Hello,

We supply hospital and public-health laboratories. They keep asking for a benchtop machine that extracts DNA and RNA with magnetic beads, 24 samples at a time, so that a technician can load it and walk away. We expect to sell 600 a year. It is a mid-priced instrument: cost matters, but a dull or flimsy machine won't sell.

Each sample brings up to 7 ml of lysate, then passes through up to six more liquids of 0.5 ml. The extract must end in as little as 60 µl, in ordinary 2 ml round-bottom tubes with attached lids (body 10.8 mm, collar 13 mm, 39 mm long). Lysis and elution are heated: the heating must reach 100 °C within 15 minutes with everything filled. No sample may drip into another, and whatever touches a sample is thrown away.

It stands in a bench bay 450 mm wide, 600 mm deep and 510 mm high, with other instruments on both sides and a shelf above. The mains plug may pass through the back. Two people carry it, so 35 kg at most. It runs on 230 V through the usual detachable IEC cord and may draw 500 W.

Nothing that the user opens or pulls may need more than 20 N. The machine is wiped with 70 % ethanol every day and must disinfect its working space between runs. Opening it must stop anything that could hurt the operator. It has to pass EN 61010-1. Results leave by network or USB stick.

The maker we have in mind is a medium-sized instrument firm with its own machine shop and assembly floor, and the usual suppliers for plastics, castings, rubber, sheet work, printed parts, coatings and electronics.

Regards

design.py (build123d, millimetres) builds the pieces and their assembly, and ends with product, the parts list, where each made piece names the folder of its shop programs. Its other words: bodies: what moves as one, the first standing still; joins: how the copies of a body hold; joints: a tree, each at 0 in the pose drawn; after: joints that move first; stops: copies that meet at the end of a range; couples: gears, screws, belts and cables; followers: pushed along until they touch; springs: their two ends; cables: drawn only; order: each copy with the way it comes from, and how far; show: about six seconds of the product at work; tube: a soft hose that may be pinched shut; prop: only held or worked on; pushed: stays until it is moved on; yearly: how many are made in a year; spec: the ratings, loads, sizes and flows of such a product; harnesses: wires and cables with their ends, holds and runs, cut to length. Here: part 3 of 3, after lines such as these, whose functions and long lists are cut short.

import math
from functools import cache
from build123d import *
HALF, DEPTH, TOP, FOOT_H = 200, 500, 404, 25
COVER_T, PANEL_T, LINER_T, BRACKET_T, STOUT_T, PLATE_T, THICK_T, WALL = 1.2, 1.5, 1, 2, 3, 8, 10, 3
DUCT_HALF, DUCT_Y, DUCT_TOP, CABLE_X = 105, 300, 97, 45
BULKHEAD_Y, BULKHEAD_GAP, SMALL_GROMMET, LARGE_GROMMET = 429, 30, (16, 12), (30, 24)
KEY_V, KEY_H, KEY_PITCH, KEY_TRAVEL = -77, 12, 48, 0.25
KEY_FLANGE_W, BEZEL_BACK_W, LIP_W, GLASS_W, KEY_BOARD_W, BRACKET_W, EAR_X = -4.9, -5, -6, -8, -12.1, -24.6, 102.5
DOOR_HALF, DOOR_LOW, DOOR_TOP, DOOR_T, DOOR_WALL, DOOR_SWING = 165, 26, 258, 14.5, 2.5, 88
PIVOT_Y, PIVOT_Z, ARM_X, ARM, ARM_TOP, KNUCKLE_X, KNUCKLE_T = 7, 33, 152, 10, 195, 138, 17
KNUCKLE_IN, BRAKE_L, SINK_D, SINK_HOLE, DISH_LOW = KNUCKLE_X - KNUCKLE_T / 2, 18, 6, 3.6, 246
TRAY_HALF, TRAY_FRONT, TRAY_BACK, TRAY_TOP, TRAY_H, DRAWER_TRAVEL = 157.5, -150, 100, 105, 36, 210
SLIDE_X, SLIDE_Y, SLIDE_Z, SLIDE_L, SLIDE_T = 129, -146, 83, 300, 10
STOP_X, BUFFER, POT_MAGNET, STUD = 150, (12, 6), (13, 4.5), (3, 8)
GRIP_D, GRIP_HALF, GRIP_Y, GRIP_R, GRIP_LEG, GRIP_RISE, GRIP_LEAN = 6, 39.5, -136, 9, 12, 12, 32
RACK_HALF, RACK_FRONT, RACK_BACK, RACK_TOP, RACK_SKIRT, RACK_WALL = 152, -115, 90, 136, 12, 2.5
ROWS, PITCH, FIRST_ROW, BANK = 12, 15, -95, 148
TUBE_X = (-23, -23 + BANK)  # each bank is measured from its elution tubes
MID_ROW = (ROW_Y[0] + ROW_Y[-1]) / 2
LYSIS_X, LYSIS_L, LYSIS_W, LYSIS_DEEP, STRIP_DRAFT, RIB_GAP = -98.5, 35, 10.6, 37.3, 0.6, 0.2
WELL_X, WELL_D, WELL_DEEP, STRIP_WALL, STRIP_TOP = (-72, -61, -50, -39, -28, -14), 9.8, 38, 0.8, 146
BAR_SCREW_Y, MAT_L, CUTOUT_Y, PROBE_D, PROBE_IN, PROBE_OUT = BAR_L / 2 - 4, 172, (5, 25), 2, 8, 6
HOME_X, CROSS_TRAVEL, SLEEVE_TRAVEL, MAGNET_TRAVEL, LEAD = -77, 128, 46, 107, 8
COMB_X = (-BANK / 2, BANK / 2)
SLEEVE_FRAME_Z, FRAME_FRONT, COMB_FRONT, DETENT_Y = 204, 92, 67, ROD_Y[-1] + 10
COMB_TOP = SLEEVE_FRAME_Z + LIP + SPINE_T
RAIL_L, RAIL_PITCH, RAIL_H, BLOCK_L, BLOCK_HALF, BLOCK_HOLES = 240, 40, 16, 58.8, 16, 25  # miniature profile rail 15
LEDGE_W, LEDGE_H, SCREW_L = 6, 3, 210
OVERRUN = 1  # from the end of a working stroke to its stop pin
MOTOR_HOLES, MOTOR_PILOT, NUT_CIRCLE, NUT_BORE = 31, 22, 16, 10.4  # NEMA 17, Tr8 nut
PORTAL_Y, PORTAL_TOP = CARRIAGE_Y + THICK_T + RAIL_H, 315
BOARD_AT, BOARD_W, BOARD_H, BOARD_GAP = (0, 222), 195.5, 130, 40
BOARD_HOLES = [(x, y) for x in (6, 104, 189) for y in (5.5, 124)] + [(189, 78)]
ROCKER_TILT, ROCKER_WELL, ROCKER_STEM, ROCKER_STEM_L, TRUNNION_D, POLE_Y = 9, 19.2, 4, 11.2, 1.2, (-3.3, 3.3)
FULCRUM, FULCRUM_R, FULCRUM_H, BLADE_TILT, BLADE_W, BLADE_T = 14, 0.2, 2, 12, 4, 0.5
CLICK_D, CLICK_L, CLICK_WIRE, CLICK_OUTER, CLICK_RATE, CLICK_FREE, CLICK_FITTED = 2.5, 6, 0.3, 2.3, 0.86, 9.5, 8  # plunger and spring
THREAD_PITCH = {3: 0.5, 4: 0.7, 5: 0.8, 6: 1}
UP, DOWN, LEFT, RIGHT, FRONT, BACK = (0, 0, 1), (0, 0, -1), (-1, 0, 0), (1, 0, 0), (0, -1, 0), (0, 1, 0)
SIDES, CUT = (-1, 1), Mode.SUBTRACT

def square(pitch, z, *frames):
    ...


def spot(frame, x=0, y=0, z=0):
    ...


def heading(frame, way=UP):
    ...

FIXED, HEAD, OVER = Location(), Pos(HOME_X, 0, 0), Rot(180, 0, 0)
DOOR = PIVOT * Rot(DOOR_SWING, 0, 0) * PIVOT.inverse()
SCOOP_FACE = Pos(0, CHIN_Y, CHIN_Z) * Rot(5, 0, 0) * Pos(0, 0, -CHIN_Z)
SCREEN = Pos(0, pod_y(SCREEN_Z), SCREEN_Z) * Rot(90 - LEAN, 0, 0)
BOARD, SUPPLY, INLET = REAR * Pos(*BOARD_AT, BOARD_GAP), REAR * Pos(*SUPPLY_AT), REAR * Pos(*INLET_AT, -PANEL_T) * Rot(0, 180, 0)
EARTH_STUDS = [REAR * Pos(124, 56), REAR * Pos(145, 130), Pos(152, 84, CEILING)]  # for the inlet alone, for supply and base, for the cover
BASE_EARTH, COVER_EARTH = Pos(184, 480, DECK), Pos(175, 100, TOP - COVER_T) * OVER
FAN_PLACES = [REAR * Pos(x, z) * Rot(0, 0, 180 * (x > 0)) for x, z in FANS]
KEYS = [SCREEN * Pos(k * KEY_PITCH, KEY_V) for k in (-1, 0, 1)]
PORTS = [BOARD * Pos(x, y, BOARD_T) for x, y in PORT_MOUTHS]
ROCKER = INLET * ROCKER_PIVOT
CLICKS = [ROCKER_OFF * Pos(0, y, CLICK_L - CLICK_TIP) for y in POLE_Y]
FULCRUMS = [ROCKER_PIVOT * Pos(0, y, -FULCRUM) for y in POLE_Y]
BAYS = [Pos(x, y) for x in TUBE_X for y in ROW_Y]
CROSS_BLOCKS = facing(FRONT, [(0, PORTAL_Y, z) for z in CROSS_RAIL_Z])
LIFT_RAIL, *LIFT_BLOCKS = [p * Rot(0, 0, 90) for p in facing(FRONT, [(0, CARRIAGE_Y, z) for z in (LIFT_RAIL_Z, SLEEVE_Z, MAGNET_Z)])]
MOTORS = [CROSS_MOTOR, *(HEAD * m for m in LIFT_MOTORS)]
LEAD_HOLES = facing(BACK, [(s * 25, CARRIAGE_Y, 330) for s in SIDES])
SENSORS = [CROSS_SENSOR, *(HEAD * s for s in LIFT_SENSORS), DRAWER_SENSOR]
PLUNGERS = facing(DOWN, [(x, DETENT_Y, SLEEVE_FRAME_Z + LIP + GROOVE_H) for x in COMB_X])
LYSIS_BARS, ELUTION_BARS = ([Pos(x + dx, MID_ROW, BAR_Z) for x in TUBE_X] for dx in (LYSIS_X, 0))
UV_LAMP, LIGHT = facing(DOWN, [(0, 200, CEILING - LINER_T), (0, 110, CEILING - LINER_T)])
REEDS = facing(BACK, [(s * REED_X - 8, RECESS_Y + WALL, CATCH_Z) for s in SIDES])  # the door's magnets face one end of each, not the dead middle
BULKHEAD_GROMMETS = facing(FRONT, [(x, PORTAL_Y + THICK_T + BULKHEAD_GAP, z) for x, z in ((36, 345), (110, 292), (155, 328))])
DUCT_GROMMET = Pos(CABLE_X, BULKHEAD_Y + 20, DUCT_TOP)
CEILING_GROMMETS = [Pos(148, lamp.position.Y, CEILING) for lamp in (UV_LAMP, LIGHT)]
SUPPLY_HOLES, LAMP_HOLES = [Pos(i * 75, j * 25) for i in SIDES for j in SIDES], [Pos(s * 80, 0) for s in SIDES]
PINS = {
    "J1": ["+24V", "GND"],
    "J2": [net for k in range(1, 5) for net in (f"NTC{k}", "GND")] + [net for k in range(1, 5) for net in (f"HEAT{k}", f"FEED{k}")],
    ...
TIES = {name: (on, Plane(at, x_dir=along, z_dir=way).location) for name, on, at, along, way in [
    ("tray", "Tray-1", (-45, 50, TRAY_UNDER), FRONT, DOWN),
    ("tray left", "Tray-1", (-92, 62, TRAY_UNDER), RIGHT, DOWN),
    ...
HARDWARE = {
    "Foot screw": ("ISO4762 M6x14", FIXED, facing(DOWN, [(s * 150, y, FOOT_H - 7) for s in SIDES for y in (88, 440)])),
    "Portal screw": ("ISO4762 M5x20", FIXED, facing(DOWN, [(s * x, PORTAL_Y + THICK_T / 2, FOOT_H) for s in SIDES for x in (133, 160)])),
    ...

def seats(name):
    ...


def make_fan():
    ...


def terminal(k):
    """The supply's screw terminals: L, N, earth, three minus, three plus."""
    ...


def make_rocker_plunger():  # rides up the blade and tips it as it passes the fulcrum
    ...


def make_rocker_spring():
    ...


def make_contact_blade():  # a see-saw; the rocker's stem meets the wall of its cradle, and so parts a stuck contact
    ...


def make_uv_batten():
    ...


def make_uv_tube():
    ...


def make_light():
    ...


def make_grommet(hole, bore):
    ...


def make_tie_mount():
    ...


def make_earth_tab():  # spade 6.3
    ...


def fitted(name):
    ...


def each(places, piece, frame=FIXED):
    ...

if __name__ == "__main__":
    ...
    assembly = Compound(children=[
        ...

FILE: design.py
        *each(CLICKS, make_rocker_plunger()),  # Rocker plunger
        *each(CLICKS, make_rocker_spring()),  # Rocker spring
        *each([f * Rot(0, BLADE_TILT, 0) for f in FULCRUMS], make_contact_blade(), INLET),  # Contact blade
        *each(FAN_PLACES, make_fan()),  # Fan
        UV_LAMP * make_uv_batten(),  # UV batten-1
        UV_LAMP * make_uv_tube(),  # UV tube-1
        LIGHT * make_light(),  # Chamber light-1
        *each(CEILING_GROMMETS, make_grommet(*SMALL_GROMMET)),  # Grommet
        *each([DUCT_GROMMET, *BULKHEAD_GROMMETS], make_grommet(*LARGE_GROMMET)),  # Large grommet
        *each([place for _, place in TIES.values()], make_tie_mount()),  # Tie mount
        COVER_EARTH * make_earth_tab(),  # Earth tab-1
        *fitted("Foot screw"),  # Foot screw
        *fitted("Portal screw"),  # Portal screw
        *fitted("Cross rail screw"),  # Cross rail screw
        *fitted("Cross stop pin"),  # Cross stop pin
        *fitted("Motor bracket screw"),  # Motor bracket screw
        *fitted("Cross motor screw"),  # Cross motor screw
        *fitted("Cross sensor screw"),  # Cross sensor screw
        *fitted("Drawer sensor screw"),  # Drawer sensor screw
        *fitted("Carriage screw"),  # Carriage screw
        *fitted("Carriage flag"),  # Carriage flag
        *fitted("Lift stop pin"),  # Lift stop pin
        *fitted("Nut arm screw"),  # Nut arm screw
        *fitted("Lift rail screw"),  # Lift rail screw
        *fitted("Lift sensor screw"),  # Lift sensor screw
        *fitted("Carrier screw"),  # Carrier screw
        *fitted("Carrier flag"),  # Carrier flag
        *fitted("Motor plate screw"),  # Motor plate screw
        *fitted("Lift motor screw"),  # Lift motor screw
        *fitted("Flange screw"),  # Flange screw
        *fitted("Sleeve frame screw"),  # Sleeve frame screw
        *fitted("Rod frame screw"),  # Rod frame screw
        *fitted("Frame dowel"),  # Frame dowel
        *fitted("Rod screw"),  # Rod screw
        *fitted("Slide bracket screw"),  # Slide bracket screw
        *fitted("Fixed rail screw"),  # Fixed rail screw
        *fitted("Fixed rail nut"),  # Fixed rail nut
        *fitted("Moving rail screw"),  # Moving rail screw
        *fitted("Moving rail nut"),  # Moving rail nut
        *fitted("Tray screw"),  # Tray screw
        *fitted("Tray nut"),  # Tray nut
        *fitted("Handle screw"),  # Handle screw
        *fitted("Rack pin screw"),  # Rack pin screw
        *fitted("Bar screw"),  # Bar screw
        *fitted("Well rest screw"),  # Well rest screw
        *fitted("Duct screw"),  # Duct screw
        *fitted("Bulkhead foot screw"),  # Bulkhead foot screw
        *fitted("Pillar screw"),  # Pillar screw
        *fitted("Bulkhead screw"),  # Bulkhead screw
        *fitted("Liner foot screw"),  # Liner foot screw
        *fitted("Liner side screw"),  # Liner side screw
        *fitted("Lamp screw"),  # Lamp screw
        *fitted("Panel screw"),  # Panel screw
        *fitted("Panel nut"),  # Panel nut
        *fitted("Cover rear screw"),  # Cover rear screw
        *fitted("Cover screw"),  # Cover screw
        *fitted("Supply screw"),  # Supply screw
        *fitted("Inlet screw"),  # Inlet screw
        *fitted("Inlet nut"),  # Inlet nut
        *fitted("Fan screw"),  # Fan screw
        *fitted("Standoff screw"),  # Standoff screw
        *fitted("Board screw"),  # Board screw
        *fitted("Earth stud"),  # Earth stud
        *fitted("Earth washer"),  # Earth washer
        *fitted("Earth nut"),  # Earth nut
        *fitted("Earth screw"),  # Earth screw
        *fitted("Fascia screw"),  # Fascia screw
        *fitted("Hood screw"),  # Hood screw
        *fitted("Ear screw"),  # Ear screw
        *fitted("Display screw"),  # Display screw
        *fitted("Key board post"),  # Key board post
        *fitted("Key board screw"),  # Key board screw
        *fitted("Retainer screw"),  # Retainer screw
        *fitted("Hinge arm screw"),  # Hinge arm screw
        *fitted("Torque hinge screw"),  # Torque hinge screw
        *fitted("Hinge pin"),  # Hinge pin
        *fitted("Door stop pin"),  # Door stop pin
        *fitted("Door magnet"),  # Door magnet
        *fitted("Catch magnet"),  # Catch magnet
        *fitted("Hinge block screw"),  # Hinge block screw
    ])


def copies(name, count=0):
    return [f"{name}-{k + 1}" for k in range(count or len(seats(name)))]


def all_of(*names):
    return [c for name in names for c in copies(name)]


def both(*names):
    return [c for name in names for c in copies(name, 2)]


def made(material, finish, *names):
    return {name: {"folder": name.lower().replace(" ", "_"), "material": material, "finish": finish} for name in names}


def bought(name, material, finish, grams, threads=()):
    return {"bought": name, "material": material, "finish": finish, "grams": grams, **({"threads": threads} if threads else {})}


def threads(places, d, length, male=False, pitch=0):
    return [{"male": male, "d": d, "pitch": pitch or THREAD_PITCH[d], "from": spot(p), "to": spot(p, 0, 0, -length)} for p in places]


def joined(how, pieces, hosts):
    """The pieces, shared out evenly among their hosts."""
    return [[piece, hosts[k * len(hosts) // len(pieces)], how] for k, piece in enumerate(pieces)]


def joint(name, kind, on, at, axis, span=None, **more):
    return {"name": name, "type": kind, "on": on, "moves": name, "at": list(at), "axis": list(axis), **({"range": span} if span else {}), **more}


def put(way, travel, *pieces):
    return {"put": list(pieces), "from": list(way), "travel": travel}


def drive(name, first=0, last=None):
    """The steps that put one kind of screw, nut or pin in, each along its own axis."""
    _, frame, places = HARDWARE[name]
    ways = {}
    for copy, place in list(zip(copies(name), places))[first:last]:
        ways.setdefault(tuple(heading(frame * place)), []).append(copy)
    return [put(way, 22, *pieces) for way, pieces in ways.items()]


def unit(first, way, travel, *steps):
    """A sub-assembly, built aside on its first piece and then put in."""
    return [{"group": first, "steps": [{"put": [first]}, *steps]}, put(way, travel, "@" + first)]


def act(name, moves, grip, at, by, *curve):
    return {"act": name, "joint": moves, "from": curve[0][0], "to": curve[-1][0], "grip": grip, "at": at, "by": by, "curve": curve, "source": "worked"}


def end(copy, by, place, at, out, **more):
    return {"on": copy, "by": by, "at": spot(place, *at), "out": heading(place, out), **more}


def plugs(*refs, **more):
    return {ref: {"board": "Main board-1", "ref": ref, **more} for ref in refs}


def supply_end(*screws):
    places = [(105.5, terminal(k)[1], 14) for k in screws]
    return end("Power supply-1", "ferrule", SUPPLY, [sum(v) / len(places) for v in zip(*places)], RIGHT, pins={str(k + 1): spot(SUPPLY, *p) for k, p in enumerate(places)})


def ring(copy, place, out):
    return end(copy, "ring M4", place, (0, 0, 0.5), out, row=heading(place))


def earth_lead(name, after, ends, *lengths):
    pairs = list(zip(ends, list(ends)[1:]))
    return {"name": name, "after": after, "ends": ends, "runs": [[a, length, b] for (a, b), length in zip(pairs, lengths)],
            "wires": [["PE", a + ".1", b + ".1", "1 mm2 green-yellow 600 V"] for a, b in pairs]}


def motor_end(k):
    return end(f"Motor-{k}", "JST PH 6", MOTORS[k - 1], (0, -21.15, -34.6), FRONT, row=heading(MOTORS[k - 1], RIGHT), keyed="by the length of its branch")


def tied(**lifts):
    """Cable ties, each with the height of its bundle's middle over the mount's foot."""
    ties = {name.replace("_", " "): lift for name, lift in lifts.items()}
    return {name: {"tie": MOUNTS[name], "at": spot(TIES[name][1], z=lift), "along": heading(TIES[name][1], RIGHT)} for name, lift in ties.items()}


def sleeved(*via):
    """A run in a sleeve, against UV light or a sheet's edge."""
    return {"via": list(via), "cover": "sleeve"}


def wires(ref, pins, to, size, colours, amps, far_pins=range(1, 15)):
    return [[PINS[ref][pin - 1], f"{ref}.{pin}", f"{to}.{far}", f"{size} {colour}", amps] for pin, far, colour in zip(pins, far_pins, colours.split())]


def axis_wires(ref, first, motor, sensor):
    return (wires(ref, range(first, first + 4), motor, "AWG24 flex", "black green red blue", 1.2, (1, 3, 4, 6))
            + wires(ref, range(first + 4, first + 7), sensor, "AWG26 flex", "brown black blue", 0.02))


RAIL = "profile rail and carriage miniature 15, long, 240 long, 6.37 kN"
STEPPER = f"NEMA 17 stepper motor 1.7 A 0.42 Nm with lead screw Tr8x8 of {SCREW_L} and flange nut"
SLIDE = "partial-extension ball slide 27 x 300, opens 210, 12 kg"
MAINS = ("IEC appliance inlet with switch and fuse, C14, 10 A, screwed, two-pole rocker 3 N, "  # its fuse is 5 A slow at 230 V, 8 A at 115 V
         f"with compression springs of wire {CLICK_WIRE}, outer {CLICK_OUTER}, free length {CLICK_FREE}, {CLICK_RATE} N/mm")
TACT = "SMD tact switch 6 mm square, 7 high, 2.6 N"
DETENT = "ball plunger M4 x 9, slot, steel, 4 to 9 N"
UV = "UV-C batten lamp 24 V 6 W, T5 tube, 254 nm"
KEY_NAMES = ["Left key-1", "Middle key-1", "Right key-1"]
STRIPS, TUBES, STEMS, SHEATHS, CAPS, MAGNETS = (copies(name, 2 * ROWS) for name in ("Strip", "Elution tube", "Rod stem", "Rod tube", "Rod cap", "Rod magnet"))
BARS, HEATERS, PROBES = both("Lysis bar", "Elution bar"), both("Lysis heater", "Elution heater"), copies("Bar sensor", 4)
MOUNTS = dict(zip(TIES, copies("Tie mount", len(TIES))))
MOUNTS_ON = {host: [MOUNTS[name] for name in TIES if TIES[name][0] == host] for host, _ in TIES.values()}
INWARD, BEHIND = heading(DOOR, BACK), heading(SCREEN, DOWN)
OVER_LYSIS, OVER_WASH = (TUBE_X[0] + x - HOME_X - COMB_X[0] for x in (LYSIS_X, WELL_X[0]))

product = {
    "name": "Magnetic-rod nucleic acid extractor, 24 samples",
    "yearly": 600,
    "pieces": {
        **made("ABS", "white plastic", "Fascia", "Hood", "Door frame", "Door handle", "Handle dish", "Left key", "Middle key", "Right key"),
        **made("ABS", "#4f78bd plastic", "Bezel"),
        **made("PBT-GF30", "#86aee0 plastic", "Rack"),
        **made("PP medical", "translucent white", "Strip", "Comb"),
        **made("steel DC01", "#4470b0 paint", "Cover", "Cover side"),
        **made("steel DC01", "dark grey paint", "Rear panel"),
        **made("galvanised steel DX51D", "zinc steel", "Screen bracket", "Left slide bracket", "Right slide bracket", "Left tray angle", "Right tray angle"),
        **made("stainless steel 304", "stainless steel", "Left liner", "Right liner", "Ceiling", "Air duct", "Bulkhead", "Tray", "Drawer handle", "Handle plate", "Retainer", "Rack pin", "Rear rack pin", "Rod stem", "Rod tube", "Rod cap"),
        **made("aluminium 6061-T6", "anodised aluminium", "Base plate", "Lysis bar", "Elution bar", "Well rest", "Sleeve frame", "Rod frame"),
        **made("aluminium 7075-T6", "anodised aluminium", "Hinge arm", "Hinge block"),
        **made("aluminium 6061-T6", "black anodised", "Portal", "Motor bracket", "Carriage", "Nut arm", "Motor plate", "Carrier"),
        **made("PEEK", "#d9cfae plastic", "Lysis insulator", "Elution insulator"),
        **made("foam", "black rubber", "Screen gasket"),
        "Pane": bought("toughened glass pane 291 x 191 x 3, tinted, ground edges", "glass", "#0a66a0 clear", 417),
        **made("FR4", "green", "Main board", "Key board"),
        **{name: {"bought": spec, "finish": "stainless steel"} for name, (spec, _, _) in HARDWARE.items()},
        "Retainer screw": bought(HARDWARE["Retainer screw"][0], "stainless steel 304", "stainless steel", 0.4, threads([FIXED], 2.9, 9.5, True, -1.1)),
        **{name: bought(HARDWARE[name][0], "stainless steel 304", "stainless steel", 0.5, threads([FIXED], 3, 8, True)) for name in ("Hinge arm screw", "Torque hinge screw", "Inlet screw")},
        "Hinge pin": bought(HARDWARE["Hinge pin"][0], "hardened steel, 60 HRC", "ground steel", 3.1),
        "Door stop pin": bought(HARDWARE["Door stop pin"][0], "hardened steel, 60 HRC", "ground steel", 4.4),
        **{f"{side} {part}": bought(f"torque hinge, one-way, {side.lower()}, 0.85 N m, barrel 8, knurled shaft 5", "steel", "zinc steel", grams, holes) for k, side in enumerate(("Left", "Right"))
           for part, grams, holes in (("torque hinge", 10, threads([Pos(0, -PANEL_T) * p for p in seats("Torque hinge screw")[2 * k:2 * k + 2]], 3, 5)), ("hinge shaft", 4, ()))},
        "Drawer buffer": bought("rubber buffer 12 x 6, EPDM, one stud M3", "rubber EPDM", "black rubber", 2, threads([FIXED], *STUD, True)),
        "Drawer magnet": bought("pot magnet NdFeB 13 x 4.5, stud M3", "steel", "nickel steel", 5, threads([FIXED], *STUD, True)),
        "Rod magnet": bought("rod magnet 3 x 50, NdFeB N42SH, 150 C, magnetised along", "NdFeB", "nickel steel", 2.7),
        "Earth washer": bought(HARDWARE["Earth washer"][0], "spring steel", "zinc steel", 0.12),
        "Earth tab": bought("weld tab 6.3 x 0.8, offset", "mild steel", "nickel steel", 0.8),
        "Foot": bought("rubber foot 38 x 25, screw hole M6, 36 kg", "rubber", "black rubber", 28),
        "Rail": bought(RAIL, "bearing steel", "ground steel", 254),
        "Rail block": bought(RAIL, "bearing steel", "ground steel", 92, threads(square(BLOCK_HOLES, RAIL_H, FIXED), 3, 4)),
        "Motor": bought(STEPPER, "laminated steel", "black paint", 274, threads(square(MOTOR_HOLES, 0, FIXED), 3, 4.5)),
        "Lead screw": bought(STEPPER, "stainless steel 304", "rolled steel", 67, threads([Pos(0, 0, SCREW_L)], 8, SCREW_L - 3, True, 2)),
        "Lead nut": bought(STEPPER, "brass", "brass", 14, threads([Pos(0, 0, 13.5)], 8, 15, False, 2)),
        "Fixed rail": bought(SLIDE, "zinc steel", "zinc steel", 89),
        "Moving rail": bought(SLIDE, "zinc steel", "zinc steel", 67),
        "Ball plunger": bought(DETENT, "mild steel", "blackened steel", 0.67, threads([FIXED], 4, 9, True)),
        "Plunger ball": bought(DETENT, "hardened steel", "hardened steel", 0.06),
        "Key switch": bought(TACT, "pa6", "black plastic", 0.25),
        "Key switch button": bought(TACT, "pom", "grey plastic", 0.06),
        "Mains inlet": bought(MAINS, "pa6", "black plastic", 27),
        "Mains rocker": bought(MAINS, "pc", "red plastic", 1.6),
        "Rocker plunger": bought(MAINS, "pom", "white plastic", 0.04),
        "Rocker spring": bought(MAINS, "spring steel", "zinc steel", 0.05),
        "Contact blade": bought(MAINS, "brass", "silver", 0.42),
        "Power supply": bought("enclosed power supply 24 V 350 W, 14.6 A, 215 x 115 x 30", "aluminium", "aluminium", 760, threads([p * OVER for p in SUPPLY_HOLES], 4, 4)),
        "Fan": bought("fan 24 V 2 W, 60 square, 25 deep, 38 m3/h", "pbt, glass-filled", "black plastic", 64),
        "Display": bought("touch display 7 inch with its own computer, 24 V 5 W", "glass", "#d5e2ea plastic", 320, threads([Pos(0, 0, PANEL_T) * p for p in seats("Display screw")], 3, 6)),
        "Lysis heater": bought("polyimide foil heater 24 V 80 W with thermal cut-out 140 C, plain back for high-temperature epoxy", "polyimide", "#b5682a plastic", 7),
        "Elution heater": bought("polyimide foil heater 24 V 45 W with thermal cut-out 140 C, plain back for high-temperature epoxy", "polyimide", "#b5682a plastic", 5),
        "Bar sensor": bought("NTC thermistor probe 10k, 2 x 14, 200 C", "stainless steel 304", "stainless steel", 0.3),
        "Home sensor": bought("slotted optical sensor 24 V, slot 6, NPN output", "pbt", "black plastic", 3),
        "Door switch": bought("reed switch 24 V 1 A in a flat housing, self-adhesive", "abs", "white plastic", 4),
        "UV batten": bought(UV, "aluminium", "white paint", 70, threads([p * OVER for p in LAMP_HOLES], 4, 8)),
        "UV tube": bought(UV, "quartz glass", "clear", 25),
        "Chamber light": bought("LED light bar 24 V 3 W, 220 long", "aluminium", "white plastic", 40, threads([p * OVER for p in LAMP_HOLES], 4, 8)),
        "Standoff": bought("brass pillar 40 long, tapped M3 at both ends", "brass", "brass", 8.2, threads([OVER, Pos(0, 0, BOARD_GAP)], 3, 8)),
        "Pillar": bought("brass pillar 30 long, tapped M3 at both ends", "brass", "brass", 6, threads([OVER, Pos(0, 0, BULKHEAD_GAP)], 3, 8)),
        "USB socket": bought("USB-A socket, right angle, through-hole", "tinned steel", "#30302c plastic", 2),
        "Network socket": bought("RJ45 socket, shielded, right angle, through-hole", "tinned steel", "black plastic", 4),
        "Wireless adapter": bought("USB Wi-Fi adapter, nano", "abs", "white plastic", 2),
        "Elution tube": {**bought("microcentrifuge tube 2 ml, round bottom", "PP", "translucent white", 1), "prop": True},
        "Grommet": bought("rubber grommet for a 16 mm hole, 16 x 12, 1 mm panel, tapered lead-in", "rubber", "black rubber", 1),
        "Large grommet": bought("rubber grommet for a 30 mm hole, 30 x 24, 1 mm panel, tapered lead-in", "rubber", "black rubber", 2.2),
        "Tie mount": bought("cable tie mount 13 x 13, UV-stabilised, plain foot for epoxy", "pa6", "black plastic", 0.4)},
    "bodies": {
        "frame": ["Base plate-1"],
        "door": ["Door frame-1", "Door handle-1", "Handle dish-1", "Pane-1", "Retainer-1", "Left torque hinge-1", "Right torque hinge-1", *both("Hinge arm"),
                 *all_of("Door magnet", "Retainer screw", "Hinge arm screw", "Torque hinge screw")],
        "drawer": ["Tray-1", "Left tray angle-1", "Right tray angle-1", "Drawer handle-1", "Handle plate-1", "Rack pin-1", "Rear rack pin-1", *PROBES, *MOUNTS_ON["Tray-1"],
                   *both("Moving rail", "Lysis bar", "Lysis heater", "Lysis insulator", "Elution bar", "Elution heater", "Elution insulator", "Well rest"),
                   *all_of("Moving rail screw", "Moving rail nut", "Tray screw", "Tray nut", "Handle screw", "Rack pin screw", "Bar screw", "Well rest screw")],
        "rack": ["Rack-1", *STRIPS[1:], *TUBES[1:]],  # every strip and tube lifts out like the first
        "strip": STRIPS[:1],
        "tube": TUBES[:1],
        "carriage": ["Carriage-1", "Nut arm-1", "Motor plate-1", "Lead nut-1", "Rail-3", "Motor-2", "Motor-3", "Home sensor-2", "Home sensor-3", MOUNTS["sensor"], MOUNTS["carriage"], *both("Rail block"), *copies("Flange screw")[:4],
                     *all_of("Carriage screw", "Carriage flag", "Lift stop pin", "Nut arm screw", "Lift rail screw", "Lift sensor screw", "Motor plate screw", "Lift motor screw")],
        "sleeves": ["Carrier-1", "Rail block-3", "Lead nut-2", "Carrier flag-1", "Sleeve frame-1", *both("Ball plunger", "Sleeve frame screw", "Frame dowel"), *copies("Carrier screw")[:4], *copies("Flange screw")[4:8]],
        "magnets": ["Carrier-2", "Rail block-4", "Lead nut-3", "Carrier flag-2", "Rod frame-1", *STEMS, *SHEATHS, *CAPS, *MAGNETS,
                    *all_of("Rod screw", "Rod frame screw"), *copies("Frame dowel")[2:], *copies("Carrier screw")[4:], *copies("Flange screw")[8:]],
        **{f"{name} screw": [screw] for name, screw in zip(("carriage", "sleeves", "magnets"), copies("Lead screw", 3))},
        **{copy[:-2].lower(): [copy, button] for copy, button in zip(KEY_NAMES, copies("Key switch button", 3))},
        **{f"comb {k}": [f"Comb-{k}"] for k in (1, 2)},
        **{f"detent {k}": [f"Plunger ball-{k}"] for k in (1, 2)},
        "adapter": ["Wireless adapter-1"],
        "mains switch": ["Mains rocker-1", *both("Rocker spring")],
        **{f"{name.lower()} {k}": [f"{name}-{k}"] for name in ("Rocker plunger", "Contact blade") for k in (1, 2)}},

    "joins": [
        *joined("weld", ["Cover side-1", "Earth tab-1"], ["Cover-1"]),
        *joined("weld", ["Left liner-1", "Right liner-1"], ["Ceiling-1"]),
        *joined("weld", CAPS, SHEATHS),
        *[j for name, hosts in {
            "Cross stop pin": ["Portal-1"], "Carriage flag": ["Carriage-1"], "Lift stop pin": ["Carriage-1"], "Carrier flag": both("Carrier"), "Frame dowel": both("Carrier"), "Inlet nut": ["Rear panel-1"],
            "Hinge pin": both("Hinge block"), "Door stop pin": both("Hinge block"), "Panel nut": ["Rear panel-1"], "Earth stud": ["Rear panel-1", "Rear panel-1", "Ceiling-1"],
            "Key board post": ["Screen bracket-1"], "Fixed rail nut": ["Left slide bracket-1", "Right slide bracket-1"],
            "Moving rail nut": ["Left tray angle-1", "Right tray angle-1"], "Tray nut": ["Left tray angle-1", "Right tray angle-1"]}.items() for j in joined("press", copies(name), hosts)],
        *joined("press", KEY_NAMES, copies("Key switch button", 3)),
        *joined("press", ["Left hinge shaft-1", "Right hinge shaft-1"], both("Hinge block")),
        *joined("solder", copies("Key switch", 3), ["Key board-1"]),
        *joined("solder", [*both("USB socket"), "Network socket-1"], ["Main board-1"]),
        *joined("glue", ["Door handle-1", *copies("Door magnet")], ["Door frame-1"]),
        *joined("glue", ["Catch magnet-1", *both("Door switch")], ["Fascia-1"]),
        *joined("glue", ["Screen gasket-1"], ["Display-1"]),
        *joined("glue", ["Handle dish-1"], ["Door handle-1"]),
        *joined("glue", ["Pane-1"], ["Door frame-1"]),  # bedded in silicone
        *joined("glue", both("Lysis insulator", "Elution insulator"), ["Tray-1"]),  # bedded in silicone, which keeps spills from the heaters
        *joined("glue", HEATERS + PROBES, BARS + BARS),
        *joined("glue", MAGNETS + STEMS, SHEATHS + SHEATHS),
        *joined("glue", list(MOUNTS.values()), [on for on, _ in TIES.values()]),
        *joined("rests", STRIPS[1:], ["Rack-1"]),  # as soon as it rises; seated, they stand in the heater bars
        *joined("rests", TUBES[1:], STRIPS[1:])],
    "joints": [
        joint("drawer", "slide", "frame", (SLIDE_X, 100, SLIDE_Z), BACK, [0, DRAWER_TRAVEL]),
        joint("door", "hinge", "frame", (0, PIVOT_Y, PIVOT_Z), LEFT, [0, DOOR_SWING], after={"drawer": DRAWER_TRAVEL}, holds_by=["Right torque hinge-1", "Right hinge shaft-1"]),
        joint("carriage screw", "hinge", "frame", spot(MOTORS[0]), LEFT, [0, CROSS_TRAVEL * 360 / LEAD]),
        joint("carriage", "slide", "frame", spot(HEAD * CROSS_BLOCKS[0]), RIGHT, [0, CROSS_TRAVEL]),
        # The lift screws don't lock themselves: holding current keeps the head up, and detent torque when the power is off
        # Firmware, not a catch, keeps these moves in order, and the head dips over any well or the tubes
        joint("sleeves screw", "hinge", "carriage", spot(MOTORS[1]), UP, [0, SLEEVE_TRAVEL * 360 / LEAD], holds_by=["Lead screw-2", "Motor-2"],
              after={"drawer": DRAWER_TRAVEL, "carriage screw": OVER_LYSIS * 360 / LEAD}),
        joint("sleeves", "slide", "carriage", spot(HEAD * LIFT_BLOCKS[0]), DOWN, [0, SLEEVE_TRAVEL]),
        joint("magnets screw", "hinge", "carriage", spot(MOTORS[2]), UP, [0, MAGNET_TRAVEL * 360 / LEAD], holds_by=["Lead screw-3", "Motor-3"],
              after={"drawer": DRAWER_TRAVEL, "carriage screw": OVER_LYSIS * 360 / LEAD, "sleeves screw": SLEEVE_TRAVEL * 360 / LEAD}),
        joint("magnets", "slide", "carriage", spot(HEAD * LIFT_BLOCKS[1]), DOWN, [0, MAGNET_TRAVEL]),
        joint("rack", "slide", "drawer", (0, MID_ROW, RACK_TOP), UP, [0, 45], lifts_off=True, comes_out=True),
        joint("strip", "slide", "rack", spot(BAYS[0], LYSIS_X, 0, STRIP_TOP), UP, [0, TOP], loose=True),  # free of the rack after 28, then carried off
        joint("tube", "slide", "strip", spot(BAYS[0], 0, 0, STRIP_TOP), UP, [0, 45], loose=True),
        joint("adapter", "slide", "frame", spot(PORTS[0]), RIGHT, [0, 20], loose=True),
        *[joint(f"comb {k + 1}", "slide", "sleeves", spot(HEAD * p), FRONT, [0, 210], comes_out=True) for k, p in enumerate(PLUNGERS)],
        *[joint(f"detent {k + 1}", "slide", "sleeves", spot(HEAD * p), UP, [0, 0.8]) for k, p in enumerate(PLUNGERS)],
        *[joint(copy[:-2].lower(), "slide", "frame", spot(place), BEHIND, [0, KEY_TRAVEL]) for copy, place in zip(KEY_NAMES, KEYS)],
        joint("mains switch", "hinge", "frame", spot(ROCKER), heading(ROCKER, BACK), [0, 2 * ROCKER_TILT], holds_by=["Rocker plunger-1", "Contact blade-1"]),
        *[joint(f"contact blade {k + 1}", "hinge", "frame", spot(INLET * f), heading(ROCKER, FRONT), [0, 2 * BLADE_TILT]) for k, f in enumerate(FULCRUMS)],
        *[joint(f"rocker plunger {k + 1}", "slide", "mains switch", spot(p), heading(p), [0, 1]) for k, p in enumerate(CLICKS)]],
    "couples": [{"follows": name, "drive": f"{name} screw", "ratio": LEAD / 360, "starts": 4, "between": [f"Lead nut-{k + 1}", f"Lead screw-{k + 1}"]} for k, name in enumerate(("carriage", "sleeves", "magnets"))],
    "followers": [
        *[{"joint": f"detent {k}", "between": [f"Plunger ball-{k}", f"Comb-{k}"], "toward": -1} for k in (1, 2)],
        *[{"joint": f"contact blade {k}", "between": [f"Contact blade-{k}", "Mains rocker-1"], "pushed": True} for k in (1, 2)],
        *[{"joint": f"rocker plunger {k}", "between": [f"Rocker plunger-{k}", f"Contact blade-{k}"], "toward": -1} for k in (1, 2)]],
    "springs": [{"copy": f"Rocker spring-{k + 1}", "from": ["mains switch", spot(p, z=CLICK_FITTED)], "to": [f"rocker plunger {k + 1}", spot(p)]} for k, p in enumerate(CLICKS)],
    "stops": [
        *[{"joint": "mains switch", "at": at, "between": ["Contact blade-1", "Mains inlet-1"]} for at in (0, 2 * ROCKER_TILT)],
        {"joint": "door", "at": 0, "between": ["Hinge arm-1", "Door stop pin-1"]},
        {"joint": "door", "at": DOOR_SWING, "between": ["Door frame-1", "Fascia-1"]},
        {"joint": "drawer", "at": DRAWER_TRAVEL, "between": ["Left tray angle-1", "Drawer buffer-1"]},
        {"joint": "sleeves", "at": SLEEVE_TRAVEL + OVERRUN, "between": ["Rail block-3", "Lift stop pin-1"]}],  # carriage and magnets meet theirs 1 to 2 past each end
    "spec": {
        "size": [2 * HALF, None, 459], "grams": 30000,
        "volts": 230, "watts": 450, "hot": dict.fromkeys(HEATERS, 120),
        "mates": [["Rack-1", "tube 2 hole"], ["Elution bar-1", "tube 2 hole"], ["Motor bracket-1", "NEMA 17"], ["Motor plate-1", "NEMA 17"]],
        "wetted": ["Strip-1", "Comb-1", "Elution tube-1"], "meets": ["water", "ethanol"], "range_c": [10, 120],
        "work": [{"drive": f"{name} screw", "by": "motor", "out": name, "travel": travel, "newtons": 40, "rated": 250}  # running torque
                 for name, travel in (("carriage", CROSS_TRAVEL), ("sleeves", SLEEVE_TRAVEL), ("magnets", MAGNET_TRAVEL))],
        "acts": [
            act("switch on", "mains switch", "Mains rocker-1", spot(ROCKER, 6, 0, 3.8), [*both("Rocker spring"), *[[f"Rocker plunger-{k}", f"Contact blade-{k}"] for k in (1, 2)]],
                (0, 3.3), (7, 2.9), (ROCKER_TILT, 1.1), (11, -0.4), (2 * ROCKER_TILT, -0.9)),
            act("door", "door", "Door handle-1", spot(DOOR * SCOOP_FACE, 0, WALL, DISH_LOW - 7), ["Catch magnet-1", "Door magnet-1", "the bought torque hinges' friction"], (DOOR_SWING, 16.5), (86, 9), (45, 3.7), (0, 1.7)),
            act("drawer", "drawer", "Drawer handle-1", (0, GRIP_Y - 12.5, TRAY_TOP + 34.5), [*both("Drawer magnet"), "grease"], (DRAWER_TRAVEL, 12), (205, 3), (5, 2), (0, 5)),
            act("lift", "rack", "Rack-1", (-70, RACK_FRONT + 1.3, RACK_TOP - 6), ["weight"], (0, 4), (45, 4)),
            act("take a strip out", "strip", "Strip-1", spot(BAYS[0], LYSIS_X - 19, 0, STRIP_TOP), ["weight"], (0, 0.1), (45, 0.1)),
            act("tube from hole", "tube", "Elution tube-1", spot(BAYS[0], 0, -6.5, STRIP_TOP + 0.6), ["weight"], (0, 0.01), (45, 0.01)),
            act("draw a comb out", "comb 1", "Comb-1", spot(HEAD, COMB_X[0], COMB_FRONT + 8, COMB_TOP), [["Plunger ball-1", "Comb-1"], "the bought plunger's spring"], (0, 0), (0.6, 7), (2, 2.5), (3.5, 2.5), (7, 0.1), (210, 0.1)),
            act("key press", "middle key", "Middle key-1", spot(KEYS[1], z=1.2), ["the bought switch's dome"], (0, 0), (0.15, 2.6), (0.2, 1.5), (KEY_TRAVEL, 3.5))]},
    "harnesses": [
        {"name": "Mains", "after": "Power supply-1",
         "ends": {"inlet": end("Mains inlet-1", "spade 4.8", INLET, (0, 17.5, -25), DOWN, pins={str(k + 1): spot(INLET, 4 * s, 17.5, -25) for k, s in enumerate(SIDES)}), "supply": supply_end(0, 1)},
         "runs": [{"via": ["inlet", 100, "supply"], "cover": "sleeve"}],
         "wires": [["L", "inlet.1", "supply.1", "1 mm2 brown 600 V", 4], ["N", "inlet.2", "supply.2", "1 mm2 blue 600 V", 4]]},
        earth_lead("Earth", "Power supply-1", {"inlet": end("Mains inlet-1", "spade 4.8", INLET, (0, -11.5, -25), DOWN), "stud": ring("Earth stud-1", EARTH_STUDS[0], BACK)}, 115),
        earth_lead("Bonding", "Power supply-1", {"supply": supply_end(2), "stud": ring("Earth stud-2", EARTH_STUDS[1], FRONT), "base": ring("Earth screw-1", BASE_EARTH, FRONT)}, 70, 145),
        earth_lead("Cover earth", "@Fascia-1", {"stud": ring("Earth stud-3", EARTH_STUDS[2], FRONT), "cover": end("Earth tab-1", "spade 6.3", COVER_EARTH, (0, 3, 2.4), BACK, row=RIGHT)}, 200),
        {"name": "24 V", "after": "@Main board-1", "ends": {**plugs("J1"), "supply": supply_end(6, 5)}, "runs": [["J1", 90, "supply"]],
         "wires": wires("J1", (1, 2), "supply", "1.5 mm2", "red black", 12.5)},
        {"name": "Drawer", "after": "@Tray-1",
         "ends": {**plugs("J2", after="@Rear panel-1"), **{f"heater {k + 1}": end(HEATERS[k], "lead", bar, (0, CUTOUT_Y[1], -7.5), BACK) for k, bar in enumerate(LYSIS_BARS + ELUTION_BARS)},
                  **{f"sensor {k + 1}": end(PROBES[k], "lead", bar, (0, 0, -PROBE_OUT), DOWN) for k, bar in enumerate(LYSIS_BARS + ELUTION_BARS)}},
         "holds": tied(tray=8.2, tray_left=6.2, tray_right=6.2, floor=8.2, grille=8.2, duct=8.2),
         "runs": [["heater 1", 70, "tray left", 60, "tray"], ["heater 2", 95, "tray"], ["heater 3", 47, "tray"], ["heater 4", 80, "tray right", 135, "tray"],
                  ["sensor 1", 100, "tray left"], ["sensor 2", 115, "tray"], ["sensor 3", 80, "tray"], ["sensor 4", 96, [112, -4, 97], "tray right"],
                  {"via": ["tray", 260, "floor"], "cover": "braid"}, {"via": ["floor", 108, "grille", 67, "duct", 220, spot(DUCT_GROMMET), "J2"], "cover": "ties"}],
         "wires": [w for k, amps in enumerate((3.3, 3.3, 1.9, 1.9)) for w in wires("J2", (2 * k + 10, 2 * k + 9), f"heater {k + 1}", "AWG20 silicone", "red black", amps)
                   + wires("J2", (2 * k + 1, 2 * k + 2), f"sensor {k + 1}", "AWG26 silicone", "yellow white", 0.01)]},
        {"name": "Carriage", "after": "@Rear panel-1",
         "ends": {**plugs("J3"), "sleeve motor": motor_end(2), "magnet motor": motor_end(3),
                  "sleeve home": end("Home sensor-2", "lead", SENSORS[1], (0, 3.5, 2), BACK), "magnet home": end("Home sensor-3", "lead", SENSORS[2], (0, 3.5, 2), BACK)},
         "holds": tied(sensor=5.8, carriage=7.2, bulkhead=7.2),
         "runs": [["sleeve motor", 80, "carriage"], ["magnet motor", 65, "carriage"], sleeved("sleeve home", 104, "sensor", 115, spot(HEAD * LEAD_HOLES[1], z=5), "carriage"),
                  sleeved("magnet home", 75, spot(HEAD * LEAD_HOLES[0], z=5), "carriage"), {"via": ["carriage", 200, "bulkhead"], "cover": "braid"}, ["bulkhead", 135, spot(BULKHEAD_GROMMETS[0]), "J3"]],
         "wires": axis_wires("J3", 1, "sleeve motor", "sleeve home") + axis_wires("J3", 8, "magnet motor", "magnet home")},
        {"name": "Cross axis", "after": "@Portal-1",
         "ends": {**plugs("J4", after="@Rear panel-1"), "motor": motor_end(1), "home": end("Home sensor-1", "lead", SENSORS[0], (0, 3.5, 2), BACK), "drawer": end("Home sensor-4", "lead", SENSORS[3], (0, 3.5, 2), BACK)},
         "holds": tied(portal_left=5.8, portal_right=5.4, leg_low=5.8, leg_high=5.4),
         "runs": [["motor", 95, spot(BULKHEAD_GROMMETS[1], 0, -5), "J4"], sleeved("home", 100, [-138, PORTAL_Y + 5, 234], "portal left"), ["portal left", 118, "portal right", 145, spot(BULKHEAD_GROMMETS[1], -5), "J4"],
                  sleeved("drawer", 140, [115, PORTAL_Y - 5, 44], [115, PORTAL_Y + 15, 48], "leg low"), ["leg low", 138, "leg high", 115, spot(BULKHEAD_GROMMETS[1], 5), "J4"]],
         "wires": axis_wires("J4", 1, "motor", "home") + wires("J4", (8, 9, 10), "drawer", "AWG26 flex", "brown black blue", 0.02)},
        {"name": "Chamber fans", "after": "@Main board-1",
         "ends": {**plugs("J5"), **{f"fan {k + 1}": end(f"Fan-{k + 1}", "lead", FAN_PLACES[k], (27, -17 * s, 25), UP) for k, s in enumerate(SIDES)}},
         "runs": [sleeved(f"fan {k}", 165, [0, BULKHEAD_Y + 23, DUCT_TOP], "J5") for k in (1, 2)],
         "wires": wires("J5", (1, 2), "fan 1", "AWG26", "red black", 0.1) + wires("J5", (3, 4), "fan 2", "AWG26", "red black", 0.1)},
        {"name": "Rear fan", "after": "@Main board-1", "ends": {**plugs("J6"), "fan": end("Fan-3", "lead", FAN_PLACES[2], (30, 0, 23), RIGHT)},
         "runs": [["fan", 115, "J6"]], "wires": wires("J6", (1, 2), "fan", "AWG26", "red black", 0.1)},
        {"name": "Door", "after": "@Screen bracket-1",
         "ends": {"plug": {"board": "Key board-1", "ref": "J2"}, **{f"reed {k + 1}": end(f"Door switch-{k + 1}", "lead", REEDS[k], (-14 * s, 0, 3), (-s, 0, 0)) for k, s in enumerate(SIDES)}},
         "holds": tied(lintel_left=5.4, lintel_right=5.4),
         "runs": [["reed 1", 41, "lintel left", 98, "lintel right", 80, "plug"], ["reed 2", 80, "plug"]],
         "wires": [[PINS["J7"][k], f"plug.{k + 1}", f"reed {k // 2 + 1}.{k % 2 + 1}", f"AWG24 {colour}", 0.02] for k, colour in enumerate(("red", "orange", "red", "yellow"))]},
        {"name": "Front", "after": "@Rear panel-1",
         "ends": {**plugs("J7", "J8", "J9"), "keys": {"board": "Key board-1", "ref": "J1"}, "display": end("Display-1", "JST PH 14", SCREEN, (30, 10, BRACKET_W), DOWN, row=RIGHT),
                  "uv": end("UV batten-1", "JST XH 2", UV_LAMP, (116, 0, 10), RIGHT, row=BACK), "light": end("Chamber light-1", "JST PH 2", LIGHT, (110, 0, 6), RIGHT, row=BACK)},
         "holds": tied(liner=8.3, ceiling_rear=8.3, ceiling_middle=8.1, ceiling_front=7.9),
         "runs": [*[[ref, length, spot(BULKHEAD_GROMMETS[2]), "liner"] for ref, length in (("J7", 105), ("J8", 105), ("J9", 100))],
                  sleeved("liner", 100, "ceiling rear"), ["ceiling rear", 115, "ceiling middle", 95, "ceiling front"],
                  ["ceiling rear", 120, spot(CEILING_GROMMETS[0]), "uv"], ["ceiling middle", 106, spot(CEILING_GROMMETS[1]), "light"],
                  ["ceiling front", 165, "display"], sleeved("ceiling front", 180, "keys")],
         "wires": [*wires("J7", range(1, 5), "keys", "AWG24", "red orange red yellow", 0.02, range(5, 9)), *wires("J7", (5, 6), "uv", "AWG24 PTFE", "orange violet", 0.3), *wires("J7", (7, 8), "light", "AWG24 PTFE", "red white", 0.15),
                   *wires("J8", range(1, 7), "display", "AWG26", "red black yellow grey pink black", 0.5),
                   *wires("J9", range(1, 5), "keys", "AWG26", "black yellow green blue", 0.01)],
         "cables": [{"kind": "8x0.08 cable in four twisted pairs", "d": 3.8, "from": "J8", "to": "display",
                     "cores": [[PINS["J8"][pin - 1], str(pin), str(pin), colour, 0.02] for pin, colour in enumerate("white blue white brown white orange white green".split(), 7)]}]}],
    # Lead screws are turned into their nuts, and the earth nuts go on after their rings
    "order": [
        {"put": ["Base plate-1"]}, put(DOWN, 30, *copies("Foot", 4)), *drive("Foot screw"),
        put(UP, 20, *MOUNTS_ON["Base plate-1"]),
        *[step for k, (side, way) in enumerate((("Left", LEFT), ("Right", RIGHT))) for step in unit(
            f"{side} slide bracket-1", UP, 80, *drive("Fixed rail nut", 3 * k, 3 * k + 3), put(way, 20, f"Fixed rail-{k + 1}"), *drive("Fixed rail screw", 3 * k, 3 * k + 3))],
        *drive("Slide bracket screw"),
        *unit("Tray-1", FRONT, 120,
              put(UP, 20, "Drawer handle-1", "Rack pin-1", "Rear rack pin-1", *both("Well rest", "Lysis insulator", "Elution insulator")),
              put(DOWN, 20, "Handle plate-1"), *drive("Handle screw"), *drive("Rack pin screw"), *drive("Well rest screw"), put(DOWN, 20, *MOUNTS_ON["Tray-1"]),
              *[step for bar, foil, probe in zip(BARS, HEATERS, PROBES) for step in unit(bar, UP, 30, put(DOWN, 20, foil, probe))], *drive("Bar screw"),
              *[step for k, (side, way) in enumerate((("Left", RIGHT), ("Right", LEFT))) for step in unit(
                  f"{side} tray angle-1", DOWN, 50, *drive("Tray nut", 2 * k, 2 * k + 2), *drive("Moving rail nut", 3 * k, 3 * k + 3), put(way, 20, f"Moving rail-{k + 1}"), *drive("Moving rail screw", 3 * k, 3 * k + 3))],
              *drive("Tray screw")),
        *unit("Air duct-1", UP, 80, put(UP, 20, "Large grommet-1")), *drive("Duct screw"),
        {"group": "Portal-1", "steps": [
              {"put": ["Portal-1"]}, put(FRONT, 20, *both("Rail", "Drawer buffer", "Drawer magnet"), "Home sensor-1", "Home sensor-4"), *drive("Cross rail screw"), *drive("Cross sensor screw"), *drive("Drawer sensor screw"),
              put(LEFT, 100, *both("Rail block")), *drive("Cross stop pin"),
              put(BACK, 20, "Motor bracket-1", *both("Pillar"), *MOUNTS_ON["Portal-1"]), *drive("Motor bracket screw"), *drive("Pillar screw"),
              *unit("Carriage-1", FRONT, 90, *drive("Carriage flag"), *drive("Lift stop pin"), put(BACK, 20, "Nut arm-1"), *drive("Nut arm screw"),
                    put(RIGHT, 20, "Lead nut-1"), *drive("Flange screw", 0, 4), put(FRONT, 20, "Rail-3", "Home sensor-2", "Home sensor-3", MOUNTS["sensor"]), *drive("Lift rail screw"), *drive("Lift sensor screw")),
              *drive("Carriage screw"), put(RIGHT, 230, "Motor-1", "Lead screw-1"), *drive("Cross motor screw"), put(UP, 200, "Rail block-3", "Rail block-4"),
              *unit("Carrier-1", FRONT, 40, *drive("Carrier flag", 0, 1), *drive("Frame dowel", 0, 2), put(UP, 20, "Lead nut-2"), *drive("Flange screw", 4, 8), put(UP, 20, "Sleeve frame-1"), *drive("Sleeve frame screw"),
                    put(FRONT, 210, *both("Comb")), *[put(UP, 20, f"Ball plunger-{k}", f"Plunger ball-{k}") for k in (1, 2)]),  # the plungers are set against a comb
              *drive("Carrier screw", 0, 4),
              *unit("Rod frame-1", FRONT, 40,
                    *[step for tube, cap, magnet, stem in zip(SHEATHS, CAPS, MAGNETS, STEMS) for step in unit(tube, DOWN, 20, put(DOWN, 5, cap), put(UP, 70, magnet), put(UP, 20, stem))], *drive("Rod screw"),
                    *unit("Carrier-2", UP, 20, *drive("Carrier flag", 1), *drive("Frame dowel", 2), put(DOWN, 20, "Lead nut-3"), *drive("Flange screw", 8)), *drive("Rod frame screw")),
              *drive("Carrier screw", 4),
              *unit("Motor plate-1", UP, 220, *[put(UP, 220, f"Motor-{k}", f"Lead screw-{k}") for k in (2, 3)], *drive("Lift motor screw"), put(UP, 20, MOUNTS["carriage"])), *drive("Motor plate screw")]},
        {"put": ["@Portal-1"], "path": [[0, 15, 0], [0, 0, 120]]}, *drive("Portal screw"),
        *unit("Ceiling-1", UP, 380, put(LEFT, 20, "Left liner-1"), put(RIGHT, 20, "Right liner-1"), put(DOWN, 40, "UV batten-1", "UV tube-1"), put(DOWN, 40, "Chamber light-1"), *drive("Lamp screw"),
              put(UP, 20, *both("Grommet"), *MOUNTS_ON["Ceiling-1"]), put(LEFT, 20, MOUNTS["liner"]), put(DOWN, 20, "Earth stud-3"), *drive("Earth washer", 4, 6), *drive("Earth nut", 2)),
        *drive("Liner foot screw"), *drive("Liner side screw"),
        *unit("Bulkhead-1", UP, 380, put(FRONT, 20, *copies("Large grommet", 4)[1:], MOUNTS["bulkhead"])), *drive("Bulkhead foot screw"), *drive("Bulkhead screw"),
        *drive("Earth washer", 6), *drive("Earth screw"),
        *unit("Rear panel-1", BACK, 90, *drive("Panel nut"), *drive("Inlet nut"), put(BACK, 20, *both("Earth stud")), *drive("Earth washer", 0, 4), *drive("Earth nut", 0, 2),
              put(BACK, 40, "Mains inlet-1", "Mains rocker-1", *both("Rocker plunger", "Rocker spring", "Contact blade")), *drive("Inlet screw"),
              put(FRONT, 40, "Power supply-1", *copies("Fan", 3), *copies("Standoff", len(BOARD_HOLES))), *drive("Supply screw"), *drive("Fan screw"), *drive("Standoff screw"),
              *unit("Main board-1", FRONT, 40, put(FRONT, 20, *both("USB socket"), "Network socket-1")), *drive("Board screw")),
        *drive("Panel screw"),
        *unit("Fascia-1", FRONT, 240, put(FRONT, 20, "Catch magnet-1"), put(BACK, 20, *both("Door switch"), *MOUNTS_ON["Fascia-1"]), put(BEHIND, 20, "Bezel-1"),
              *unit("Screen bracket-1", BACK, 100, put(BEHIND, 20, *copies("Key board post")), put(heading(SCREEN), 20, "Display-1"), *drive("Display screw"), put(heading(SCREEN), 20, "Screen gasket-1"),
                    *unit("Key board-1", heading(SCREEN), 20, *[put(heading(SCREEN), 20, f"Key switch-{k}", f"Key switch button-{k}") for k in (1, 2, 3)]),
                    *drive("Key board screw"), put(heading(SCREEN), 20, *KEY_NAMES)),
              *drive("Ear screw")),
        *drive("Fascia screw"),
        *unit("Door frame-1", FRONT, 70, put(INWARD, 20, "Pane-1", *copies("Door magnet")), put(heading(DOOR, FRONT), 30, "Door handle-1"), put(heading(DOOR), 40, "Handle dish-1"),
              *unit("Retainer-1", INWARD, 30,
                    *[step for k, side, way in ((0, "Left", RIGHT), (1, "Right", LEFT)) for step in unit(
                        f"Hinge arm-{k + 1}", heading(DOOR, FRONT), 20, *unit(f"Hinge block-{k + 1}", way, 20, *drive("Door stop pin", k, k + 1), *drive("Hinge pin", k, k + 1), put(way, 20, f"{side} torque hinge-1", f"{side} hinge shaft-1")))],
                    *drive("Hinge arm screw"), *drive("Torque hinge screw")),
              *drive("Retainer screw")),
        *drive("Hinge block screw"),
        *unit("Cover-1", BACK, 480, put(LEFT, 20, "Cover side-1"), put(DOWN, 20, "Earth tab-1"), put(UP, 20, "Hood-1"), *drive("Hood screw")), *drive("Cover screw"), *drive("Cover rear screw"),
        put(RIGHT, 20, "Wireless adapter-1"),
        {"group": "rack", "steps": [{"put": ["Rack-1"]}, put(UP, 45, *STRIPS), put(UP, 45, *TUBES)]}, {"put": ["@rack"], "path": [[0, 0, 45], [0, -220, 0]]}],
    "show": [
        {"move": {"drawer": DRAWER_TRAVEL}, "seconds": 1},
        {"move": {"door": DOOR_SWING}, "seconds": 0.8},
        {"move": {"middle key": KEY_TRAVEL}, "light": True, "seconds": 0.2},
        {"move": {"middle key": 0, "carriage screw": OVER_LYSIS * 360 / LEAD}, "seconds": 0.5},
        *[{"move": {"sleeves screw": down * 360 / LEAD}, "seconds": 0.4} for down in (SLEEVE_TRAVEL, 22, SLEEVE_TRAVEL)],
        {"move": {"magnets screw": MAGNET_TRAVEL * 360 / LEAD}, "seconds": 0.8},
        {"move": {"sleeves screw": 0, "magnets screw": (MAGNET_TRAVEL - SLEEVE_TRAVEL) * 360 / LEAD}, "seconds": 0.6},
        {"move": {"carriage screw": OVER_WASH * 360 / LEAD}, "seconds": 0.5},
        {"move": {"sleeves screw": SLEEVE_TRAVEL * 360 / LEAD, "magnets screw": MAGNET_TRAVEL * 360 / LEAD}, "seconds": 0.6},
        {"move": {"magnets screw": 0}, "seconds": 0.5},
        {"move": {"sleeves screw": 0}, "seconds": 0.3},
        {"move": {"carriage screw": OVER_LYSIS * 360 / LEAD}, "seconds": 0.3}],  # used sleeves wait over their own spent lysis wells, clear of all tubes and caps
}
